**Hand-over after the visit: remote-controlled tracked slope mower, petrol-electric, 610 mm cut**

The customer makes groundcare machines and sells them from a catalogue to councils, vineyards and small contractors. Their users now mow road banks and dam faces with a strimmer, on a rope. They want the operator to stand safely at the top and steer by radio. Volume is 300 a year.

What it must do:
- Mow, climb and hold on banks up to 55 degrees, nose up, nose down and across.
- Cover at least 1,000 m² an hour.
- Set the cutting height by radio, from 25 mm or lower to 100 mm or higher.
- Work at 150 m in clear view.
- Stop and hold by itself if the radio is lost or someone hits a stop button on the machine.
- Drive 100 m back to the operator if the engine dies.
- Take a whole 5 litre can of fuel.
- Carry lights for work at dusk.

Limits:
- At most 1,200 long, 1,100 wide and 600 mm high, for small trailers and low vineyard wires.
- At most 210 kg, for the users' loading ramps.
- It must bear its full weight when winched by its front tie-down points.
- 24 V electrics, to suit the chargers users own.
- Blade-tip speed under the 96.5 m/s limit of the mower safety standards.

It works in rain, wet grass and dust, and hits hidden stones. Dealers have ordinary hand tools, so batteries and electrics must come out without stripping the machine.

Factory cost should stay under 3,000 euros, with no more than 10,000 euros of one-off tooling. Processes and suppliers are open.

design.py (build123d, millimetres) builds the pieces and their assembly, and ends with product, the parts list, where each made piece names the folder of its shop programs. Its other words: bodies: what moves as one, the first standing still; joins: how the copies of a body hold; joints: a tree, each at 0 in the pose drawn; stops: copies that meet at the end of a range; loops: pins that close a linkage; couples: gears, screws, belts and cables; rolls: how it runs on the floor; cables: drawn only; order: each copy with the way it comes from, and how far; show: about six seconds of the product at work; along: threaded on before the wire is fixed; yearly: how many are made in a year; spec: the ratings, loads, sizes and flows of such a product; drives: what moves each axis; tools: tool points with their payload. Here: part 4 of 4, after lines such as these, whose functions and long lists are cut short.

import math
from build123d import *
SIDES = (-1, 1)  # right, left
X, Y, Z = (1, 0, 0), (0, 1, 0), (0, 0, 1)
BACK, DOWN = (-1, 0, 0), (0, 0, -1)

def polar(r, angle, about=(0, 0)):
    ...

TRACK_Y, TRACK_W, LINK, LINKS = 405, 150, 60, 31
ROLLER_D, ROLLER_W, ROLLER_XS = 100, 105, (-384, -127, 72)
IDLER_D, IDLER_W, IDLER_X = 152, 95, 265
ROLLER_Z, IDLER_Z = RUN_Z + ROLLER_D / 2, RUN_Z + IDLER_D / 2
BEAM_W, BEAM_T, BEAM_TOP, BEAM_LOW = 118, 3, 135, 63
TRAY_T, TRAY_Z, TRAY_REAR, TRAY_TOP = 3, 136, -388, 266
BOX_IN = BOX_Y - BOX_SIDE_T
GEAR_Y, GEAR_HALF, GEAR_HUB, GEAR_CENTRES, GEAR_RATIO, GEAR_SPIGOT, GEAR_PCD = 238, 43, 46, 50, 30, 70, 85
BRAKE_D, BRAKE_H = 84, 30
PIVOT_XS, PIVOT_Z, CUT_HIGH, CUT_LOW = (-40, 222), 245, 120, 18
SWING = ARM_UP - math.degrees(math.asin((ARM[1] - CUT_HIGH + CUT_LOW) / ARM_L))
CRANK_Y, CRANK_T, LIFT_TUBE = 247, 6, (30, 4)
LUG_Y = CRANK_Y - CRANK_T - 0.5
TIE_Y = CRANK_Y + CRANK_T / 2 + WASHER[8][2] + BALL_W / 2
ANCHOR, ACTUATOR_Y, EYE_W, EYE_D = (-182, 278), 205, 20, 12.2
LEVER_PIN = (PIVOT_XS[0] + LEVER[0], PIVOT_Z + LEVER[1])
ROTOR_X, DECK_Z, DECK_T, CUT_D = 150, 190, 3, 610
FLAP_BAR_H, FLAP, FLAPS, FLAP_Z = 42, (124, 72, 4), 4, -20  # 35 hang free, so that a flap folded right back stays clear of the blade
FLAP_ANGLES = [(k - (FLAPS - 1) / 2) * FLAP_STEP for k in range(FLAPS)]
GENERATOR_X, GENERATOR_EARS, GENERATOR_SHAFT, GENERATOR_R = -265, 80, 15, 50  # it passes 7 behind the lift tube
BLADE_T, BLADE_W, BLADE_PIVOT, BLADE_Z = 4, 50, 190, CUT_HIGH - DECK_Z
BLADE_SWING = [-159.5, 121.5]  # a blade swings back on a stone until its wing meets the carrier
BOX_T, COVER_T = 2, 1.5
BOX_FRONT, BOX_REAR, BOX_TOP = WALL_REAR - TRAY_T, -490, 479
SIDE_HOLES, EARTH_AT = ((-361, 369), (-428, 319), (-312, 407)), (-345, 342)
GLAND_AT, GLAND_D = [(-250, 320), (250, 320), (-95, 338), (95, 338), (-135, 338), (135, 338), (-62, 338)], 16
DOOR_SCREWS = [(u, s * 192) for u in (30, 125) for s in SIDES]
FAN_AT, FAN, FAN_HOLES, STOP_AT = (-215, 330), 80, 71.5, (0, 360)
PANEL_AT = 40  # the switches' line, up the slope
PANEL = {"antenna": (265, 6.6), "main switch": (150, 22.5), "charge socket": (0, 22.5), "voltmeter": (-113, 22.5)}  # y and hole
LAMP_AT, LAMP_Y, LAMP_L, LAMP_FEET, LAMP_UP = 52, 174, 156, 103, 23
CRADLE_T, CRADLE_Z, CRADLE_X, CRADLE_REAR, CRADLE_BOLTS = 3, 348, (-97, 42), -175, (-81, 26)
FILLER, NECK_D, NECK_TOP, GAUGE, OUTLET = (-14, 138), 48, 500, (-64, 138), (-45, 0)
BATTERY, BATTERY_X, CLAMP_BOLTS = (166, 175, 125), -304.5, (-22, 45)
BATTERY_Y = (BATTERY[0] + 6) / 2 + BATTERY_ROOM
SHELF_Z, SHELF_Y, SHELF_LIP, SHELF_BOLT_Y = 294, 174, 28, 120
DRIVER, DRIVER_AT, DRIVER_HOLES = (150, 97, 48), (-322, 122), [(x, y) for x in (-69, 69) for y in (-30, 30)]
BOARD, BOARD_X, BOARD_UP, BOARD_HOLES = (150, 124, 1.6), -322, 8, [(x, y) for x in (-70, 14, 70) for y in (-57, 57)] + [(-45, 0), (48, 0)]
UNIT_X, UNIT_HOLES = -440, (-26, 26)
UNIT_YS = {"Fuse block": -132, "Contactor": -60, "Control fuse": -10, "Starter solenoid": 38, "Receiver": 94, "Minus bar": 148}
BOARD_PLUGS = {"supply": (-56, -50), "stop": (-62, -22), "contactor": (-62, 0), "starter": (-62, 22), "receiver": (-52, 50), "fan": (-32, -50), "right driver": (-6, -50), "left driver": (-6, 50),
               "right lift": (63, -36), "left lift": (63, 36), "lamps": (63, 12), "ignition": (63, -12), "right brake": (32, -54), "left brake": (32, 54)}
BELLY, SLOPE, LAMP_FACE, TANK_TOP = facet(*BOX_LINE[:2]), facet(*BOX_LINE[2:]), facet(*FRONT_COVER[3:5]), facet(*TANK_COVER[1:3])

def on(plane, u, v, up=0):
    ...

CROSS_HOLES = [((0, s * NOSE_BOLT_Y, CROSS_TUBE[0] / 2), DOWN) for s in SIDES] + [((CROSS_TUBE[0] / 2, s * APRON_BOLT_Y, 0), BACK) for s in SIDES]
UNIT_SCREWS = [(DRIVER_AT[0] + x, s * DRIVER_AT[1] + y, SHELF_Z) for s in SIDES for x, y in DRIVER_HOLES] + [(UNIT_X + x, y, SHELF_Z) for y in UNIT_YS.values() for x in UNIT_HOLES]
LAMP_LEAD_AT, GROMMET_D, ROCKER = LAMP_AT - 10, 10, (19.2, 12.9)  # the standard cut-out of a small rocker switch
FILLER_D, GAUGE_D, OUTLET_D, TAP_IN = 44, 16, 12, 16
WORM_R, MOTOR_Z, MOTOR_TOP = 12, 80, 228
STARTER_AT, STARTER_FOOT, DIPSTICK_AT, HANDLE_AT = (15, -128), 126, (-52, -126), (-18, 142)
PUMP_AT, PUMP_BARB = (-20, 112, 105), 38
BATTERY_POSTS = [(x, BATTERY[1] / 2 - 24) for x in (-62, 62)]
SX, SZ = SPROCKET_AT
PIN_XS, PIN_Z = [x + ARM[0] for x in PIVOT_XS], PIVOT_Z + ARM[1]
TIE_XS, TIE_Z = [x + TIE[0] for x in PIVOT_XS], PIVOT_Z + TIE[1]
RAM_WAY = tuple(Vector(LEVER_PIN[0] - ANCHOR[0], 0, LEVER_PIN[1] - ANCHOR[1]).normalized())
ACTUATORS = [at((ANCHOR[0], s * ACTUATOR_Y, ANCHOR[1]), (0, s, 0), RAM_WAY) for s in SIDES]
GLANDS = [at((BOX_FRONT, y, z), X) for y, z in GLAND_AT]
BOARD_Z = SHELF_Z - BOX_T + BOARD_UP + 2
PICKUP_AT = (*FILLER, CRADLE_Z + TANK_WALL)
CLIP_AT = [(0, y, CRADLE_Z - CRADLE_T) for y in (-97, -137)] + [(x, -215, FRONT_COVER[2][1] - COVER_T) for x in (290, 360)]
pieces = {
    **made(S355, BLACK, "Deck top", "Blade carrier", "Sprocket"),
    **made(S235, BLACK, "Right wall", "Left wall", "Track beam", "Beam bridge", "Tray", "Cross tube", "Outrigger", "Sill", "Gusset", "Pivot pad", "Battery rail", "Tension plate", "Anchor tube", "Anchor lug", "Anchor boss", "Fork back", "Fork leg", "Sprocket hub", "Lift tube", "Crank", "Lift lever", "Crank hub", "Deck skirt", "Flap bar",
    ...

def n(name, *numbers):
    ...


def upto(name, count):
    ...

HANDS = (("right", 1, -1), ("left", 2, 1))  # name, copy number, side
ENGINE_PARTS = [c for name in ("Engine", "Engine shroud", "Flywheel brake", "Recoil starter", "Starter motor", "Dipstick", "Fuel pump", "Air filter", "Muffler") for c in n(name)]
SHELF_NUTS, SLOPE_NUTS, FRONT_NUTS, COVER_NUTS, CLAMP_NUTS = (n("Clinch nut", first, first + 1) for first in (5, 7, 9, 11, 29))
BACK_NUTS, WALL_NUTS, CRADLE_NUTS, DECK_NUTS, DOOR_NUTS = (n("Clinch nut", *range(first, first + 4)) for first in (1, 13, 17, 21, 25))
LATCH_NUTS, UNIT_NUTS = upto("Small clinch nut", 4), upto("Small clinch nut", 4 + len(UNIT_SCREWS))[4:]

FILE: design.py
# All bolts that go into tapped holes of axles, shafts, pins, hub, engine, generator and reducers are set with medium threadlocker.
bodies = {
    "frame": n("Right wall"),
    "lift": n("Lift tube") + n("Crank", 1, 2) + upto("Lift lever", 4) + [c for name in ("Pivot bush", "Rod ball", "Tie bolt", "Tie washer", "Tie nut", "Lever bolt", "Eye sleeve", "Lever nut", "Link bolt", "Link bush", "Link nut") for c in n(name, 1, 2)],
    "deck": [c for name in ("Deck top", "Deck skirt", "Flap bar", "Generator", "Belt", "Belt guard") for c in n(name)] + upto("Deck lug", 4) + upto("Flap", FLAPS) + upto("Flap strip", FLAPS) + upto("Flap bolt", 2 * FLAPS) + upto("Flap nut", 2 * FLAPS)
            + ENGINE_PARTS + upto("Recoil nut", 3) + upto("Engine bolt", 3) + upto("Generator washer", 2) + upto("Generator bolt", 2) + upto("Belt guard bolt", 4) + DECK_NUTS,
    "rotor": [c for name in ("Crankshaft", "Crank key", "Blade hub", "Blade carrier", "Rotor bolt") for c in n(name)] + [c for name in ("Carrier bolt", "Blade bush", "Blade bolt", "Blade nut") for c in n(name, 1, 2)],
    "generator": [c for name in ("Generator rotor", "Pulley key", "Generator pulley", "Pulley washer", "Pulley bolt") for c in n(name)],
}
joints = [
    {"name": "lift", "type": "hinge", "on": "frame", "moves": "lift", "at": [PIVOT_XS[0], 0, PIVOT_Z], "axis": Y, "range": [0, SWING]},
    {"name": "deck", "type": "hinge", "on": "lift", "moves": "deck", "at": [PIN_XS[0], 0, PIN_Z], "axis": Y},
    {"name": "rotor", "type": "hinge", "on": "deck", "moves": "rotor", "at": [ROTOR_X, 0, DECK_Z], "axis": DOWN},
    {"name": "generator", "type": "hinge", "on": "deck", "moves": "generator", "at": [ROTOR_X + GENERATOR_X, 0, DECK_Z], "axis": DOWN},
]
couples = [{"follows": "generator", "drive": "rotor", "between": ["Generator pulley-1", "Blade hub-1"], "belt": "Belt-1"}]
drives = [{"joint": "rotor", "by": ["Engine-1", "Crankshaft-1"], "rated": 12, "peak": 14, "speed": 17400}]
loops, stops, wheels = [], [], []
joins = [["Lamp switch-1", "Front cover-1", "snap"], ["Filler neck-1", "Tank-1", "weld"], ["Fuel tap-1", "Tank-1", "weld"], ["Fuel gauge-1", "Tank-1", "weld"], ["Box back-1", "Box side-1", "weld"], ["Box back-1", "Box side-2", "weld"],
         ["Deck skirt-1", "Deck top-1", "weld"], ["Flap bar-1", "Deck top-1", "weld"]]  # the tank's fittings are spin-welded, all other welds are MIG fillets
joins += [[c, "Deck top-1", "weld"] for c in upto("Deck lug", 4)] + [[c, "Lift tube-1", "weld"] for c in n("Crank", 1, 2) + upto("Lift lever", 4)]
joins += [[c, sheet, "press"] for sheet, copies in {
    "Shelf-1": upto("Standoff", len(BOARD_HOLES)) + SHELF_NUTS + FRONT_NUTS + UNIT_NUTS, "Box back-1": BACK_NUTS + SLOPE_NUTS + DOOR_NUTS, "Battery clamp-1": CLAMP_NUTS, "Box side-1": LATCH_NUTS[:2], "Box side-2": LATCH_NUTS[2:],
    "Right wall-1": WALL_NUTS[::2], "Left wall-1": WALL_NUTS[1::2], "Tank cover-1": COVER_NUTS, "Cradle-1": CRADLE_NUTS, "Deck top-1": DECK_NUTS}.items() for c in copies]
joins += [[c, "Tray-1", "weld"] for c in n("Anchor tube") + upto("Battery rail", 3)] + [["Fuel pickup-1", "Tank-1", "rests"]]
joins += [[c, "Cross tube-1", "crimp"] for c in upto("Rivet nut", len(CROSS_HOLES))] + [[c, "Front cover-1", "snap"] for c in upto("Grommet", 2)]
joins += [[c, "Cradle-1", "glue"] for c in n("Cable clip", 1, 2)] + [[c, "Front cover-1", "glue"] for c in n("Cable clip", 3, 4)]

for hand, k, s in HANDS:
    wall, track_joint = f"{hand.title()} wall-1", f"{hand} track"
    joins += [[a, b, "weld"] for a, b in [
        *[(c, wall) for c in ["Tray-1", "Cross tube-1", "Anchor tube-1", f"Anchor boss-{k}", f"Sill-{k}"] + n("Pivot pad", k, k + 2)], *[(c, "Anchor tube-1") for c in n("Anchor lug", k, k + 2)],
        *[(f"Gusset-{k}", other) for other in (wall, f"Outrigger-{k}", f"Track beam-{k}", f"Beam bridge-{k}")], (f"Tension plate-{k}", f"Track beam-{k}"), (f"Beam bridge-{k}", f"Track beam-{k}"),
        *[(c, other) for c in n("Outrigger", k, k + 2) for other in (wall, f"Sill-{k}", f"Track beam-{k}")],
        *[(c, f"Fork back-{k}") for c in n("Fork leg", 2 * k - 1, 2 * k)], (f"Sprocket-{k}", f"Sprocket hub-{k}"), (f"Crank-{k + 2}", f"Crank hub-{k}"), ("Box front-1", f"Box side-{k}"), (f"Latch catch-{k}", "Lid-1"),
        *[(c, f"Guard rail-{k}") for c in n("Rear post", k) + n("Front post", k) + n("Cross bar", 1, 2)],
        (f"Rear bracket-{k}", f"Rear post-{k}"), (f"Front bracket-{k}", f"Front post-{k}")]]
    joins += [[f"Pivot bush-{k}", "Lift tube-1", "press"]] + [[c, f"Crank hub-{k}", "press"] for c in n("Pivot bush", k + 2, k + 4)]
    bodies |= {
        f"{hand} sprocket": [c for name in ("Worm wheel", "Drive shaft", "Sprocket inner ring", "Sprocket hub", "Sprocket") for c in n(name, k)] + [c for name in ("Shaft key", "End washer", "End bolt") for c in n(name, k, k + 2)],
        f"{hand} motor": n("Motor rotor", k),
        f"{hand} crank": n("Crank hub", k) + n("Pivot bush", k + 2, k + 4) + [c for name in ("Crank", "Rod ball", "Tie bolt", "Tie washer", "Tie nut", "Link bolt", "Link bush", "Link nut") for c in n(name, k + 2)],
        f"{hand} tie": n("Tie rod", k) + n("Rod end", k, k + 2) + n("Tie lock nut", k, k + 2),
        f"{hand} actuator": n("Actuator", k),
        f"{hand} ram": n("Actuator rod", k),
        f"blade {k}": n("Blade", k),
    }
    joints += [
        {"name": track_joint, "type": "hinge", "on": "frame", "moves": f"{hand} sprocket", "at": [SX, s * TRACK_Y, SZ], "axis": Y},
        {"name": f"{hand} motor", "type": "hinge", "on": "frame", "moves": f"{hand} motor", "at": [SX - GEAR_CENTRES, s * GEAR_Y, SZ], "axis": Z},
        {"name": f"{hand} crank", "type": "hinge", "on": "frame", "moves": f"{hand} crank", "at": [PIVOT_XS[1], s * CRANK_Y, PIVOT_Z], "axis": Y},
        {"name": f"{hand} tie", "type": "hinge", "on": "lift", "moves": f"{hand} tie", "at": [TIE_XS[0], s * TIE_Y, TIE_Z], "axis": Y},
        {"name": f"{hand} actuator", "type": "hinge", "on": "frame", "moves": f"{hand} actuator", "at": [ANCHOR[0], s * ACTUATOR_Y, ANCHOR[1]], "axis": Y},
        {"name": f"{hand} ram", "type": "slide", "on": f"{hand} actuator", "moves": f"{hand} ram", "at": [LEVER_PIN[0], s * ACTUATOR_Y, LEVER_PIN[1]], "axis": RAM_WAY},
        {"name": f"blade {k}", "type": "hinge", "on": "rotor", "moves": f"blade {k}", "at": [ROTOR_X - s * BLADE_PIVOT, 0, CUT_HIGH], "axis": Z, "range": BLADE_SWING, "holds_by": "load"},  # flung out by the rotor
    ]
    loops += [{"between": [f"{hand} tie", f"{hand} crank"], "at": [TIE_XS[1], s * TIE_Y, TIE_Z], "axis": Y},
              {"between": ["deck", f"{hand} crank"], "at": [PIN_XS[1], s * LUG_Y, PIN_Z], "axis": Y},
              {"between": [f"{hand} ram", "lift"], "at": [LEVER_PIN[0], s * ACTUATOR_Y, LEVER_PIN[1]], "axis": Y}]
    stops += [{"joint": f"blade {k}", "at": end, "between": [f"Blade-{k}", "Blade carrier-1"]} for end in BLADE_SWING]
    couples.append({"follows": f"{hand} motor", "drive": track_joint, "ratio": GEAR_RATIO, "between": [f"Motor rotor-{k}", f"Worm wheel-{k}"], "unit": True})
    drives.append({"joint": track_joint, "by": [f"Track motor-{k}", f"Motor rotor-{k}"], "rated": 72, "peak": 144, "speed": 400, "brake": True})
    for name, wheel, number, x, z in [(f"{hand} roller {j + 1}", "Roller", 3 * k - 2 + j, x, ROLLER_Z) for j, x in enumerate(ROLLER_XS)] + [(f"{hand} idler", "Idler", k, IDLER_X, IDLER_Z)]:
        rings = (2 * number - 1, 2 * number)
        bodies[name] = n(wheel, number) + n(f"{wheel} outer ring", *rings)
        joints.append({"name": name, "type": "hinge", "on": "frame", "moves": name, "at": [x, s * TRACK_Y, z], "axis": Y})
        couples.append({"follows": name, "drive": track_joint, "between": [f"{wheel}-{number}", f"Sprocket-{k}"], "belt": f"Track-{k}"})
        joins += [[c, f"{wheel}-{number}", "press"] for c in n(f"{wheel} outer ring", *rings)]
    wheels.append([f"{hand} roller 2", f"Roller-{3 * k - 1}"])
drives.append({"joint": "lift", "by": ["Actuator-1", "Actuator rod-1"], "rated": 140, "peak": 140, "speed": 7})


# ---------------------------------------------------------------- order of assembly

def put(copies, way=None, travel=60):
    return {"put": copies, "from": list(way), "travel": travel} if way else {"put": copies}


def along_path(copies, *moves):
    return {"put": copies, "path": [list(m) for m in moves]}


def group(name, steps, way=None, travel=None, path=None):
    return [{"group": name, "steps": steps}, along_path([f"@{name}"], *path) if path else put([f"@{name}"], way, travel)]


def each_side(name, count=1, way=1, travel=60, first=0, then=()):
    """The right copies from the right and the left ones from the left; with way -1, from between the sides."""
    return [along_path(n(name, *range(first + k, first + 2 * count + 1, 2)), (0, s * way * travel, 0), *then) for _, k, s in HANDS]


def wheel_steps(wheel, number):
    a, b = 2 * number - 1, 2 * number
    return [put(n(wheel, number)), put(n(f"{wheel} inner ring", a) + n(f"{wheel} outer ring", a), RIGHT, 30), put(n(f"{wheel} axle", number), Y, 130),
            put(n(f"{wheel} inner ring", b) + n(f"{wheel} outer ring", b), Y, 30), put(n(f"{wheel} spacer", a), RIGHT, 20), put(n(f"{wheel} spacer", b), Y, 20)]


RIGHT = (0, -1, 0)
BELLY_OUT, BELLY_IN, SLOPE_OUT, SLOPE_IN, LAMP_OUT, LAMP_IN = (tuple(plane.z_dir * way) for plane in (BELLY, SLOPE, LAMP_FACE) for way in (1, -1))

order = [put(n("Tray")), put(n("Right wall"), RIGHT), put(n("Cross tube") + n("Anchor tube"), Y), put(n("Left wall"), Y), put(upto("Anchor lug", 4), X), put(upto("Anchor boss", 2), X, 40), put(upto("Battery rail", 3), Z),
         *each_side("Pivot pad", 2, -1), *each_side("Outrigger", 2), *each_side("Sill"), *each_side("Gusset")]
for hand, k, s in HANDS:
    order += group(f"{hand} beam", [put(n("Track beam", k)), put(n("Tension plate", k) + n("Beam bridge", k), Z)], DOWN, 40)
order += [put(WALL_NUTS, DOWN, 20), put(n("Rivet nut", 1, 2), Z), put(n("Rivet nut", 3, 4), X)]
order += [put(upto("Tension nut", 2), BACK, 30), along_path(upto("Tension bolt", 2), (-68, 0, 0), (0, 0, 60))]
for hand, k, s in HANDS:
    order += group(f"{hand} fork", [put(n("Fork back", k)), put(n("Fork leg", 2 * k - 1, 2 * k), X)], X, 180)
for number in range(1, 7):
    order += group(f"roller {number}", wheel_steps("Roller", number), DOWN, 90)
for number in (1, 2):
    order += group(f"idler {number}", wheel_steps("Idler", number), X, 140)
order += each_side("Roller bolt", 6, travel=25) + each_side("Idler washer", 2, travel=15) + each_side("Idler bolt", 2, travel=30)

order += group("box", [put(n("Box back")), put(BACK_NUTS, X, 120), put(SLOPE_NUTS, SLOPE_IN, 120), put(DOOR_NUTS, BELLY_IN, 120), *each_side("Box side"), put(LATCH_NUTS[:2], Y), put(LATCH_NUTS[2:], RIGHT), put(n("Box front"), X)], Z, 360)
order += [put(upto("Box shim", 2), Z, 160)] + each_side("Box bolt", 3, travel=25) + each_side("Box nut", 3, -1, 25) + each_side("Earth stud", 1, -1, 40)
for first in (0, 2):
    order += each_side("Earth washer", first=first) + each_side("Earth nut", first=first)
order += [put([c for name in ("Main switch", "Charge socket", "Voltmeter", "Antenna") for c in n(name)], SLOPE_OUT), along_path(n("Panel nut", 2, 3, 4) + n("Antenna nut"), Vector(SLOPE_IN) * 38, (70, 0, 0), (0, 0, 120))]
order += each_side("Bearing housing") + each_side("Gear ring", 1, -1)
for hand, k, s in HANDS:
    out = (0, s, 0)
    order += [along_path([c for name in ("Reducer", "Worm wheel", "Track motor", "Motor rotor", "Motor brake") for c in n(name, k)], (0, -10 * s, 0), (0, 0, 350)), put(n("Reducer screw", *range(k, 9, 2)), out, 120)]
    order += group(f"{hand} shaft", [put(n("Drive shaft", k)), put(n("Shaft key", k), X, 20)], out, 290)
    order += [put(n("Sprocket inner ring", k) + n("Sprocket outer ring", k), out, 70), put(n("Shaft key", k + 2), X, 20)]
    order += group(f"{hand} sprocket", [put(n("Sprocket hub", k)), put(n("Sprocket", k), out)], out, 100)
order += each_side("End washer", 1, -1) + each_side("End bolt", 1, -1) + each_side("End washer", first=2) + each_side("End bolt", first=2)

order += group("shelf", [put(n("Shelf")), put(SHELF_NUTS, X, 10), put(FRONT_NUTS, BACK, 10), put(upto("Standoff", len(BOARD_HOLES)) + UNIT_NUTS, DOWN, 20),
                         put(upto("Motor driver", 2) + [c for name in (*UNIT_YS, "Control board") for c in n(name)], Z),
                         put(upto("Unit screw", len(UNIT_SCREWS)) + upto("Board screw", len(BOARD_HOLES)), Z)], BACK, 300)
order += [put(upto("Shelf bolt", 2), X)]
order += group("hatch", [put(n("Hatch")), put(n("Fan"), X), put(upto("Vent filter", 2), BACK), put(upto("Fan screw", 4) + upto("Vent screw", 4), BACK), put(upto("Vent nut", 8), X), put(n("Stop button"), BACK), put(n("Panel nut"), X)], BACK, 80)
order += [put(upto("Hatch screw", 6), BACK)]

for hand, k, s in HANDS:
    order += group(f"{hand} actuator", [put(n("Actuator", k) + n("Actuator rod", k)), put(n("Eye sleeve", k, k + 2), (0, s, 0), 30)], Z, 120)
order += each_side("Anchor bolt", 1, -1, 135) + each_side("Anchor nut", travel=20)
order += [put(upto("Gland", len(GLANDS)), X, 12), put(upto("Gland nut", len(GLANDS)), BACK, 10), put(upto("Cradle bolt", 4), DOWN, 200)]
order += group("cradle", [put(n("Cradle")), put(CRADLE_NUTS + n("Cable clip", 1, 2), DOWN)], Z, 200) + [put(upto("Cradle nut", 4), Z)]

# The whole lift linkage is bolted to the deck on the bench, where a straight driver reaches every bolt.
linkage = each_side("Link bush", 2, -1, 15)
linkage += group("lift shaft", [put(n("Lift tube")), *each_side("Lift lever", travel=140), *each_side("Lift lever", travel=120, first=2), *each_side("Crank", travel=90), *each_side("Pivot bush"), *each_side("Rear pin")], Z, 230)
for hand, k, s in HANDS:
    out, inward = (0, s, 0), (0, -s, 0)
    linkage += group(f"{hand} crank", [put(n("Crank hub", k)), put(n("Crank", k + 2), inward), put(n("Pivot bush", k + 2), out), put(n("Pivot bush", k + 4), inward), put(n("Front pin", k), inward, 100)], out, 120)
linkage += each_side("Link bolt", 2) + each_side("Link nut", 2, -1, 18) + each_side("Tie washer", 2)
for hand, k, s in HANDS:
    linkage += group(f"{hand} tie", [put(n("Tie rod", k)), put(n("Tie lock nut", k), BACK), put(n("Tie lock nut", k + 2), X),
                                     put(n("Rod end", k) + n("Rod ball", k), BACK), put(n("Rod end", k + 2) + n("Rod ball", k + 2), X)], Z, 80)
linkage += each_side("Tie bolt", 2) + each_side("Tie nut", 2, -1, 11, then=[(0, 0, 200)])
order += group("deck", [
    put(n("Deck top")), put(n("Deck skirt"), DOWN), put(n("Flap bar"), DOWN, 90), put(upto("Deck lug", 4) + DECK_NUTS, Z),
    *[step for k, way in enumerate([(*polar(1, a), 0) for a in FLAP_ANGLES], 1) for step in (
        put(n("Flap", k), way), put(n("Flap strip", k), way), put(n("Flap bolt", 2 * k - 1, 2 * k), way), put(n("Flap nut", 2 * k - 1, 2 * k), -Vector(way), 20))],
    put(ENGINE_PARTS + n("Crankshaft"), Z, 80), put(upto("Recoil nut", 3), Z), put(upto("Engine bolt", 3), DOWN, 90),
    put(n("Generator") + n("Generator rotor"), Z), put(upto("Generator washer", 2), DOWN, 90), put(upto("Generator bolt", 2), DOWN, 90),
    put(n("Crank key") + n("Pulley key"), X, 20), put(n("Blade hub") + n("Generator pulley"), DOWN, 90), put(n("Pulley washer"), DOWN), put(n("Pulley bolt"), DOWN),
    {"put": n("Belt"), "in_place": "wound"}, put(n("Belt guard"), DOWN, 90), put(upto("Belt guard bolt", 4), DOWN, 90),
    *group("blades", [put(n("Blade carrier")), put(upto("Blade", 2), DOWN), put(upto("Blade bush", 2), DOWN), put(upto("Blade bolt", 2), DOWN), put(upto("Blade nut", 2), Z)], DOWN, 60),
    put(n("Rotor bolt") + upto("Carrier bolt", 2), DOWN), *linkage], DOWN, 500)
order += each_side("Pivot washer", 2, travel=15) + each_side("Pivot screw", 2, travel=35) + each_side("Lever bolt", 1, -1, 135, then=[(0, 0, 150)]) + each_side("Lever nut", travel=20)
order += [{"put": upto("Track", 2), "in_place": "wound"}]  # like the belt, each is endless and is rolled on with its tensioner slack

order += group("tank", [put(n("Tank")), put(n("Filler neck"), Z), put(n("Fuel tap"), DOWN, 30), put(n("Fuel gauge"), Z, 100), put(n("Fuel pickup"), Z, 160)], Z, 200)
order += [put(upto("Tank strap", 2), Z, 150), put(upto("Strap bolt", 4), Z, 150)]
order += group("tank cover", [put(n("Tank cover")), put(COVER_NUTS, X, 10)], Z, 220)
order += [put(upto("Cover screw", 2), BACK, 20), put(n("Filler cap") + n("Cap vent"), Z), put(n("Nose rail"), X), put(upto("Nose bolt", 2), Z)]
for_lamps = [put(n("Front cover")), put(n("Lamp switch") + upto("Grommet", 2), LAMP_OUT), put(n("Cable clip", 3, 4), DOWN), put(upto("Lamp bracket", 4), LAMP_OUT), put(upto("Lamp bolt", 4), LAMP_OUT), put(upto("Lamp nut", 4), LAMP_IN, 20),
             *[put(n("Lamp", k) + n("Lamp lens", k), LAMP_OUT) for k in (1, 2)], *each_side("Lamp screw", 2, travel=15)]
order += group("front cover", for_lamps, Z, 240) + [put(upto("Foot bolt", 4), Z), put(upto("Apron bolt", 2), X)]

order += group("guard", [put(n("Guard rail")), put(upto("Cross bar", 2), Y), put(n("Guard rail", 2), Y), put(upto("Rear post", 2) + upto("Front post", 2), DOWN), put(upto("Rear bracket", 2), DOWN), put(upto("Front bracket", 2), X)],
               path=[(45, 0, 0), (0, 0, 340)])
order += each_side("Guard bolt", 4, travel=25) + each_side("Guard nut", 2, -1, 15, then=[(0, 0, -12), (80, 0, 0)]) + each_side("Guard nut", 2, -1, 120, 4, [(120, 0, 0), (0, 0, 200)])
order += group("lid", [put(n("Lid")), *each_side("Latch catch"), put(n("Nameplate"), Z), put(upto("Nameplate screw", 4), Z), put(upto("Nameplate nut", 4), DOWN)], path=[(-4, 0, 4), (-20, 0, 0), (0, 0, 120)])
order += [put(upto("Lid screw", 2), SLOPE_OUT)]
for hand, k, s in HANDS:
    order += [put([c for name in ("Latch", "Latch lever", "Latch loop") for c in n(name, k)], (0, s, 0), 120), put(n("Latch screw", 2 * k - 1, 2 * k), (0, s, 0), 10)]
order += [put(upto("Battery", 2), BACK, 300), *group("battery clamp", [put(n("Battery clamp")), put(CLAMP_NUTS, Z)], BACK, 280), put(upto("Battery screw", 2), DOWN, 150)]
order += [along_path(n("Battery door"), (0, 0, -35), (-120, 0, 0)), put(upto("Door screw", len(DOOR_SCREWS)), BELLY_OUT)]


# ---------------------------------------------------------------- cables

def cable(d, finish, first, last, *points):
    """A cable that leaves its first point along first and reaches its last along last; a point is on the frame unless a body's name leads it."""
    stations = [(p[0], Vector(*p[1:])) if isinstance(p[0], str) else ("frame", Vector(*p)) for p in points]
    ways = [first] + [tuple(((b - a).normalized() + (c - b).normalized()).normalized()) for (_, a), (_, b), (_, c) in zip(stations, stations[1:], stations[2:])] + [last]
    held = [p for k in range(len(GLAND_AT)) for p in gland_way(k)] + [p for k in range(len(CLIP_AT)) for p in clip_way(k)]
    ways = [X if any(math.dist(tuple(p), q) < 5 for q in held) else way for (_, p), way in zip(stations, ways)]
    return {"d": d, "finish": finish, "through": [[body, list(p), list(way)] for (body, p), way in zip(stations, ways)]}


def plug(name, up=0):
    return BOARD_X + BOARD_PLUGS[name][0], BOARD_PLUGS[name][1], BOARD_Z + BOARD[2] + up


def lead(name, last, *points, d=4):
    """From a plug of the control board."""
    return cable(d, BLACK_LEAD, Z, last, plug(name, 7), plug(name, 25), *points)


def gland_way(k):
    y, z = GLAND_AT[k]
    return (BOX_FRONT - 14, y, z), (BOX_FRONT + 25, y, z)


def clip_way(k, aside=0):
    x, y, z = CLIP_AT[k]
    return (x - 10, y + aside, z - 7), (x + 10, y + aside, z - 7)


def stud(name, x, y, high):
    return UNIT_X + x, UNIT_YS[name] + y, SHELF_Z + high


def driver_terminal(s, x, y):
    return DRIVER_AT[0] + x, s * (DRIVER_AT[1] + y), SHELF_Z + DRIVER[2] - 2


def post(s, pole):
    """A battery's plus (-1) or minus (1) post."""
    return BATTERY_X - BATTERY_POSTS[1][1], s * BATTERY_Y + pole * BATTERY_POSTS[1][0], TRAY_Z + BATTERY[2] + 5


def panel_terminal(name, depth, y=0):
    return on(SLOPE, PANEL_AT, PANEL[name][0] + y, -depth)


RED_LEAD, BLACK_LEAD = "red rubber", "black rubber"
FUSE_IN, CHARGE_FUSE, GENERATOR_FUSE, MAIN_FUSE = (stud("Fuse block", x, y, 36) for x, y in ((-11, -24), (11, -24), (11, 0), (11, 24)))
DRIVE_BUS, BUS = (stud("Contactor", 0, s * 14, 60) for s in SIDES)
CONTROL_IN, CONTROL_OUT = (stud("Control fuse", s * 13, 0, 34) for s in SIDES)
STARTER_IN, STARTER_OUT = (stud("Starter solenoid", 0, s * 14, 62) for s in SIDES)
MINUS = [stud("Minus bar", a * 11, b * 13, 36) for a in SIDES for b in SIDES]
GENERATOR_PLUS, GENERATOR_MINUS = (("deck", ROTOR_X + GENERATOR_X + x, 64, DECK_Z + 96) for x in (0, 20))
PUMP_IN, PUMP_OUT = (("deck", ROTOR_X + PUMP_AT[0] + s * PUMP_BARB, PUMP_AT[1], DECK_Z + PUMP_AT[2]) for s in SIDES)

# Rails
#   24 V battery: two 12 V 24 Ah blocks in series to the fuse block, 25 mm2. Every return has its place on the minus bar.
#   Charging: the generator, 62 A at most, through the 80 A fuse, 10 mm2; the charge socket, 10 A, through the 15 A fuse. Both stay on the battery whatever the main switch does.
#   24 V bus: through the 125 A fuse and the main switch to the contactor's inlet stud, 25 mm2. With the switch off the board is dead: the brakes close and the ignition is earthed.
#   24 V drives: from the contactor to the two drivers, 40 A rated and 80 A peak each, for motors that take 34 A and 68 A; 16 mm2.
#   24 V control: from the bus through the 15 A control fuse, 2.5 mm2. On the board 7.5 A for the lift, and 7.5 A for all else; 5 V, 0.5 A from its converter.
# Loads and inputs
#   Track motors: each its driver, a three-core 6 mm2 cable and a Hall cable; speed, direction and enable from the board's driver plugs.
#   Brakes, 0.4 A each: one relay, fed through the stop button, brake plugs. They are freed only while the tracks are driven.
#   Lift actuators, 2.5 A each: the board's up and down relays, lift plugs. Their limit switches are built in.
#   Contactor coil, starter solenoid coil: a relay each. Starter motor: from the bus through the solenoid, back by the engine's earth strap and the generator's case to its minus.
#   Ignition: earthed by a relay's resting contact. The same relay's working contact feeds the flywheel brake's magnet, 1 A, through the ignition lead's second core. Lamps, 1.5 A: a relay and the rocker. Fan and voltmeter: the fan plug. Receiver: 5 V, and its six channels on one serial wire.
#   What goes to the deck hangs in loops for its stroke. The lamps' loom has a plug under the front cover. The fuel hoses are clipped at both ends.
#   Stop button: it breaks the supply of the brakes and of all relay coils, so that the brakes close, the contactor opens, the lift stops and the ignition is earthed.
#   Each circuit has a plug that fits no other circuit's socket.
cables = [
    cable(9, BLACK_LEAD, Y, Y, post(-1, 1), post(1, -1)),
    cable(9, RED_LEAD, BACK, (0.1, 0.8, -0.7), post(-1, -1), (-403, -166, 268), (-430, -215, 284), (-443, -222, 321), (-450, -194, 344), FUSE_IN),
    cable(9, RED_LEAD, (0.4, 0.6, 0.8), SLOPE_OUT, MAIN_FUSE, (-413, -83, 365), (-394, 6, 397), (-385, 88, 388), (-399, 117, 386), panel_terminal("main switch", 34, -5)),
    cable(9, RED_LEAD, SLOPE_IN, (-0.4, -0.8, -0.4), panel_terminal("main switch", 34, 5), (-407, 148, 394), (-386, 120, 396), (-394, 62, 395), (-416, -5, 375), BUS),
    cable(8, RED_LEAD, (0, 0.9, 0.4), (0, 0.9, -0.4), BUS, STARTER_IN),
    cable(6, RED_LEAD, (-0.2, -0.8, -0.5), (-0.4, -0.7, -0.7), STARTER_IN, (-444, 8, 345), CONTROL_IN),
    cable(8, RED_LEAD, (0.9, -0.1, 0.4), (0.7, -0.3, -0.6), DRIVE_BUS, driver_terminal(-1, -51, -30)),
    cable(8, RED_LEAD, (0.6, 0.5, 0.6), (0.1, 0.7, -0.7), DRIVE_BUS, (-400, -30, 372), (-378, 45, 368), driver_terminal(1, -51, -30)),
    cable(9, BLACK_LEAD, BACK, (0, -0.7, -0.5), post(1, 1), (-407, 170, 268), (-434, 222, 281), (-446, 229, 315), (-449, 201, 341), MINUS[1]),
    cable(8, BLACK_LEAD, (0.8, 0, 0.6), (0.9, 0, -0.4), MINUS[3], driver_terminal(1, -51, 30)),
    cable(8, BLACK_LEAD, (0.3, -0.8, 0.6), (0.1, -0.8, -0.5), MINUS[2], (-416, 95, 360), (-404, 0, 402), (-377, -115, 363), driver_terminal(-1, -51, 30)),
    cable(5, BLACK_LEAD, (0, 0.6, 0.8), X, MINUS[1], (-446, 210, 360), (-432, 268, 340), (-400, 289, 336), (EARTH_AT[0] + 1, BOX_IN - 3, EARTH_AT[1])),
    cable(7, RED_LEAD, (0.7, 0.4, 0.4), RIGHT, GENERATOR_FUSE, (-380, -98, 351), (-321, -20, 356), (-270, 55, 350), *gland_way(3), (-156, 97, 317), (-169, 111, 263), (-169, 185, 234), ("deck", -84, 158, 275), ("deck", -110, 93, 285), GENERATOR_PLUS),
    cable(7, BLACK_LEAD, (0.9, 0.1, 0.4), RIGHT, MINUS[3], (-386, 164, 347), (-320, 146, 355), (-268, 134, 352), *gland_way(5), (-157, 132, 319), (-170, 134, 259), (-143, 187, 191), ("deck", -78, 131, 258), ("deck", -89, 96, 278), GENERATOR_MINUS),
    cable(7, BLACK_LEAD, X, X, ("deck", ROTOR_X + GENERATOR_X + 46, 20, DECK_Z + 7), ("deck", -20, 18, DECK_Z + 4), ("deck", 38, 8, DECK_Z + 7)),  # earth strap, on the deck's top, under the lift tube
    cable(7, RED_LEAD, (0.7, -0.3, 0.8), Y, STARTER_OUT, (-391, 40, 376), (-297, -42, 381), (-263, -74, 355), *gland_way(2), *clip_way(0, -3), (39, -111, 323), (41, -173, 267), ("deck", 132, -218, 306), ("deck", 157, -198, 322), ("deck", 165, -174, DECK_Z + STARTER_FOOT + 8)),
    lead("ignition", (0.5, 0.7, 0.6), (-265, -31, 351), (-253, -58, 347), *gland_way(6), (-90, -79, 338), *clip_way(0, 3.5), (29, -97, 322), (10, -112, 285), (30, -133, 254), ("deck", 80, -83, 305), ("deck", 88, -68, 322)),
    lead("supply", (-0.7, 0.6, -0.2), (-391, -42, 346), CONTROL_OUT),
    lead("supply", (-0.4, 0.8, -0.1), (-380, -41, 339), (-413, 70, 341), MINUS[0]),
    lead("stop", BACK, (-398, -14, 352), (-425, 0, 360), (BOX_REAR - COVER_T + 42, *STOP_AT)),
    lead("contactor", BACK, (-389, -10, 336), (-403, -46, 326), stud("Contactor", 20, 0, 26), d=3),
    lead("starter", BACK, (-396, 30, 338), (-414, 38, 320), stud("Starter solenoid", 19, 0, 24), d=3),
    lead("receiver", DOWN, (-392, 56, 350), (-425, 75, 336), stud("Receiver", 0, -7, 19)),
    cable(2, BLACK_LEAD, Z, SLOPE_OUT, stud("Receiver", 0, 15, 19), (-446, 150, 372), (-436, 228, 402), panel_terminal("antenna", 10)),
    lead("fan", BACK, (-362, -78, 372), (-415, -160, 378), (-445, -185, 362), (BOX_REAR + 25, -186, 352), d=3),
    cable(4, RED_LEAD, SLOPE_IN, DOWN, panel_terminal("charge socket", 28, -4), (-424, -30, 396), (-428, -120, 378), CHARGE_FUSE),
    cable(4, BLACK_LEAD, SLOPE_IN, DOWN, panel_terminal("charge socket", 28, 4), (-424, 30, 396), (-442, 110, 372), MINUS[0]),
    lead("fan", SLOPE_OUT, (-372, -70, 360), (-410, -104, 384), panel_terminal("voltmeter", 36), d=3),
    lead("lamps", Z, (-259, -2, 350), (-255, -99, 356), (-250, -120, 349), *gland_way(4), *clip_way(1), (45, -160, 340), (95, -202, 336), (186, -206, 330), (236, -213, 385), *clip_way(2), *clip_way(3), (400, -183, 405), (408, -110, 392), (424, -28, 371), on(LAMP_FACE, LAMP_AT, -2, -17), d=5),
    cable(6, BLACK_LEAD, Z, Y, (*OUTLET, CRADLE_Z + TAP_IN), (-61, 9, 392), (-75, 33, 393), (-65, 60, 374), (-31, 90, 362), (PICKUP_AT[0], PICKUP_AT[1] - 19, PICKUP_AT[2] + 8)),  # limp hose in the tank

    cable(9, BLACK_LEAD, Y, X, (OUTLET[0], OUTLET[1] + 26, CRADLE_Z - 13), (-39, 75, 324), (-46, 135, 306), (-4, 171, 256), ("deck", 75, 116, 293), PUMP_IN),  # fuel hose, tank to pump
    cable(9, BLACK_LEAD, X, X, PUMP_OUT, ("deck", 232, 112, 268), ("deck", 300, 112, 250)),  # fuel hose, pump to carburettor
]
for hand, k, s in HANDS:
    outlet = (SX - GEAR_CENTRES + 64, s * GEAR_Y, SZ + MOTOR_TOP - 14)
    nose = (ACTUATORS[k - 1] * Pos(36, -20 * s, 0)).position
    cables += [
        cable(9, BLACK_LEAD, Z, BACK, driver_terminal(s, 51, 20), (-258, s * 179, 391), (-254, s * 205, 410), (-267, s * 227, 422), outlet),
        cable(4, BLACK_LEAD, Z, BACK, driver_terminal(s, 51, 36), (-272, s * 175, 366), (-276, s * 215, 404), (-283, s * 233, 416), (outlet[0], outlet[1], outlet[2] - 6)),
        lead(f"{hand} brake", (0, s, 0), (-296, s * 84, 390), (-340, s * 150, 448), (SX - GEAR_CENTRES, s * (GEAR_Y - BRAKE_D / 2), SZ + MOTOR_TOP + 18)),
        lead(f"{hand} driver", DOWN, (-312, s * 68, 360), (-280, s * 88, 360), driver_terminal(s, 51, -30)),
        lead(f"{hand} lift", DOWN, (-256, s * 49, 349), (-256, s * 170, 366), (-266, s * 218, 350), (-254, s * 245, 326), *gland_way(k - 1), (-168, s * 245, 326), (-154, s * 220, 330), (f"{hand} actuator", *nose), d=5),
        cable(4, BLACK_LEAD, LAMP_IN, LAMP_OUT, on(LAMP_FACE, LAMP_AT, 2 * s, -17), on(LAMP_FACE, LAMP_AT - 2, s * 26, -56), on(LAMP_FACE, LAMP_LEAD_AT, s * (LAMP_Y - 28), -50),
              on(LAMP_FACE, LAMP_LEAD_AT, s * LAMP_Y, -8), on(LAMP_FACE, LAMP_LEAD_AT, s * LAMP_Y, 5)),
    ]

product = {
    "name": "Remote-controlled tracked slope mower",
    "yearly": 300,
    "pieces": pieces, "bodies": bodies, "joins": joins, "joints": joints, "loops": loops, "couples": couples, "drives": drives, "stops": stops, "cables": cables, "order": order,
    "tools": [{"on": "Blade carrier-1", "at": [ROTOR_X, 0, CUT_HIGH], "payload_kg": 0}],
    "rolls": {"along": X, "wheels": wheels, "driven_by": "right roller 2"},
    "show": [{"move": {"lift": SWING, "rotor": 1440}, "seconds": 2}, {"move": {"right track": 400, "left track": 400, "rotor": 3600}, "seconds": 3, "steady": True}, {"move": {"lift": 0, "rotor": 4680}, "seconds": 1.5}],
    "spec": {"size": [1041, 965, 533], "grams": 171000, "volts": 24,
             "loads": [{"joint": "right track", "newton_metres": 144}] + [{"on": c, "newtons": 840, "way": X} for c in upto("Front bracket", 2)]
                      + [{"on": "Anchor lug-1", "newtons": 750, "way": RAM_WAY}, {"on": "Track beam-1", "newtons": 500, "way": RIGHT, "at": [IDLER_X, -TRACK_Y - BEAM_W / 2, IDLER_Z]}]},
    # the loads: a drive's peak, the machine's weight winched by its front eyes, an actuator's pull on one of its lugs, and a skid turn's side force at the idler
}
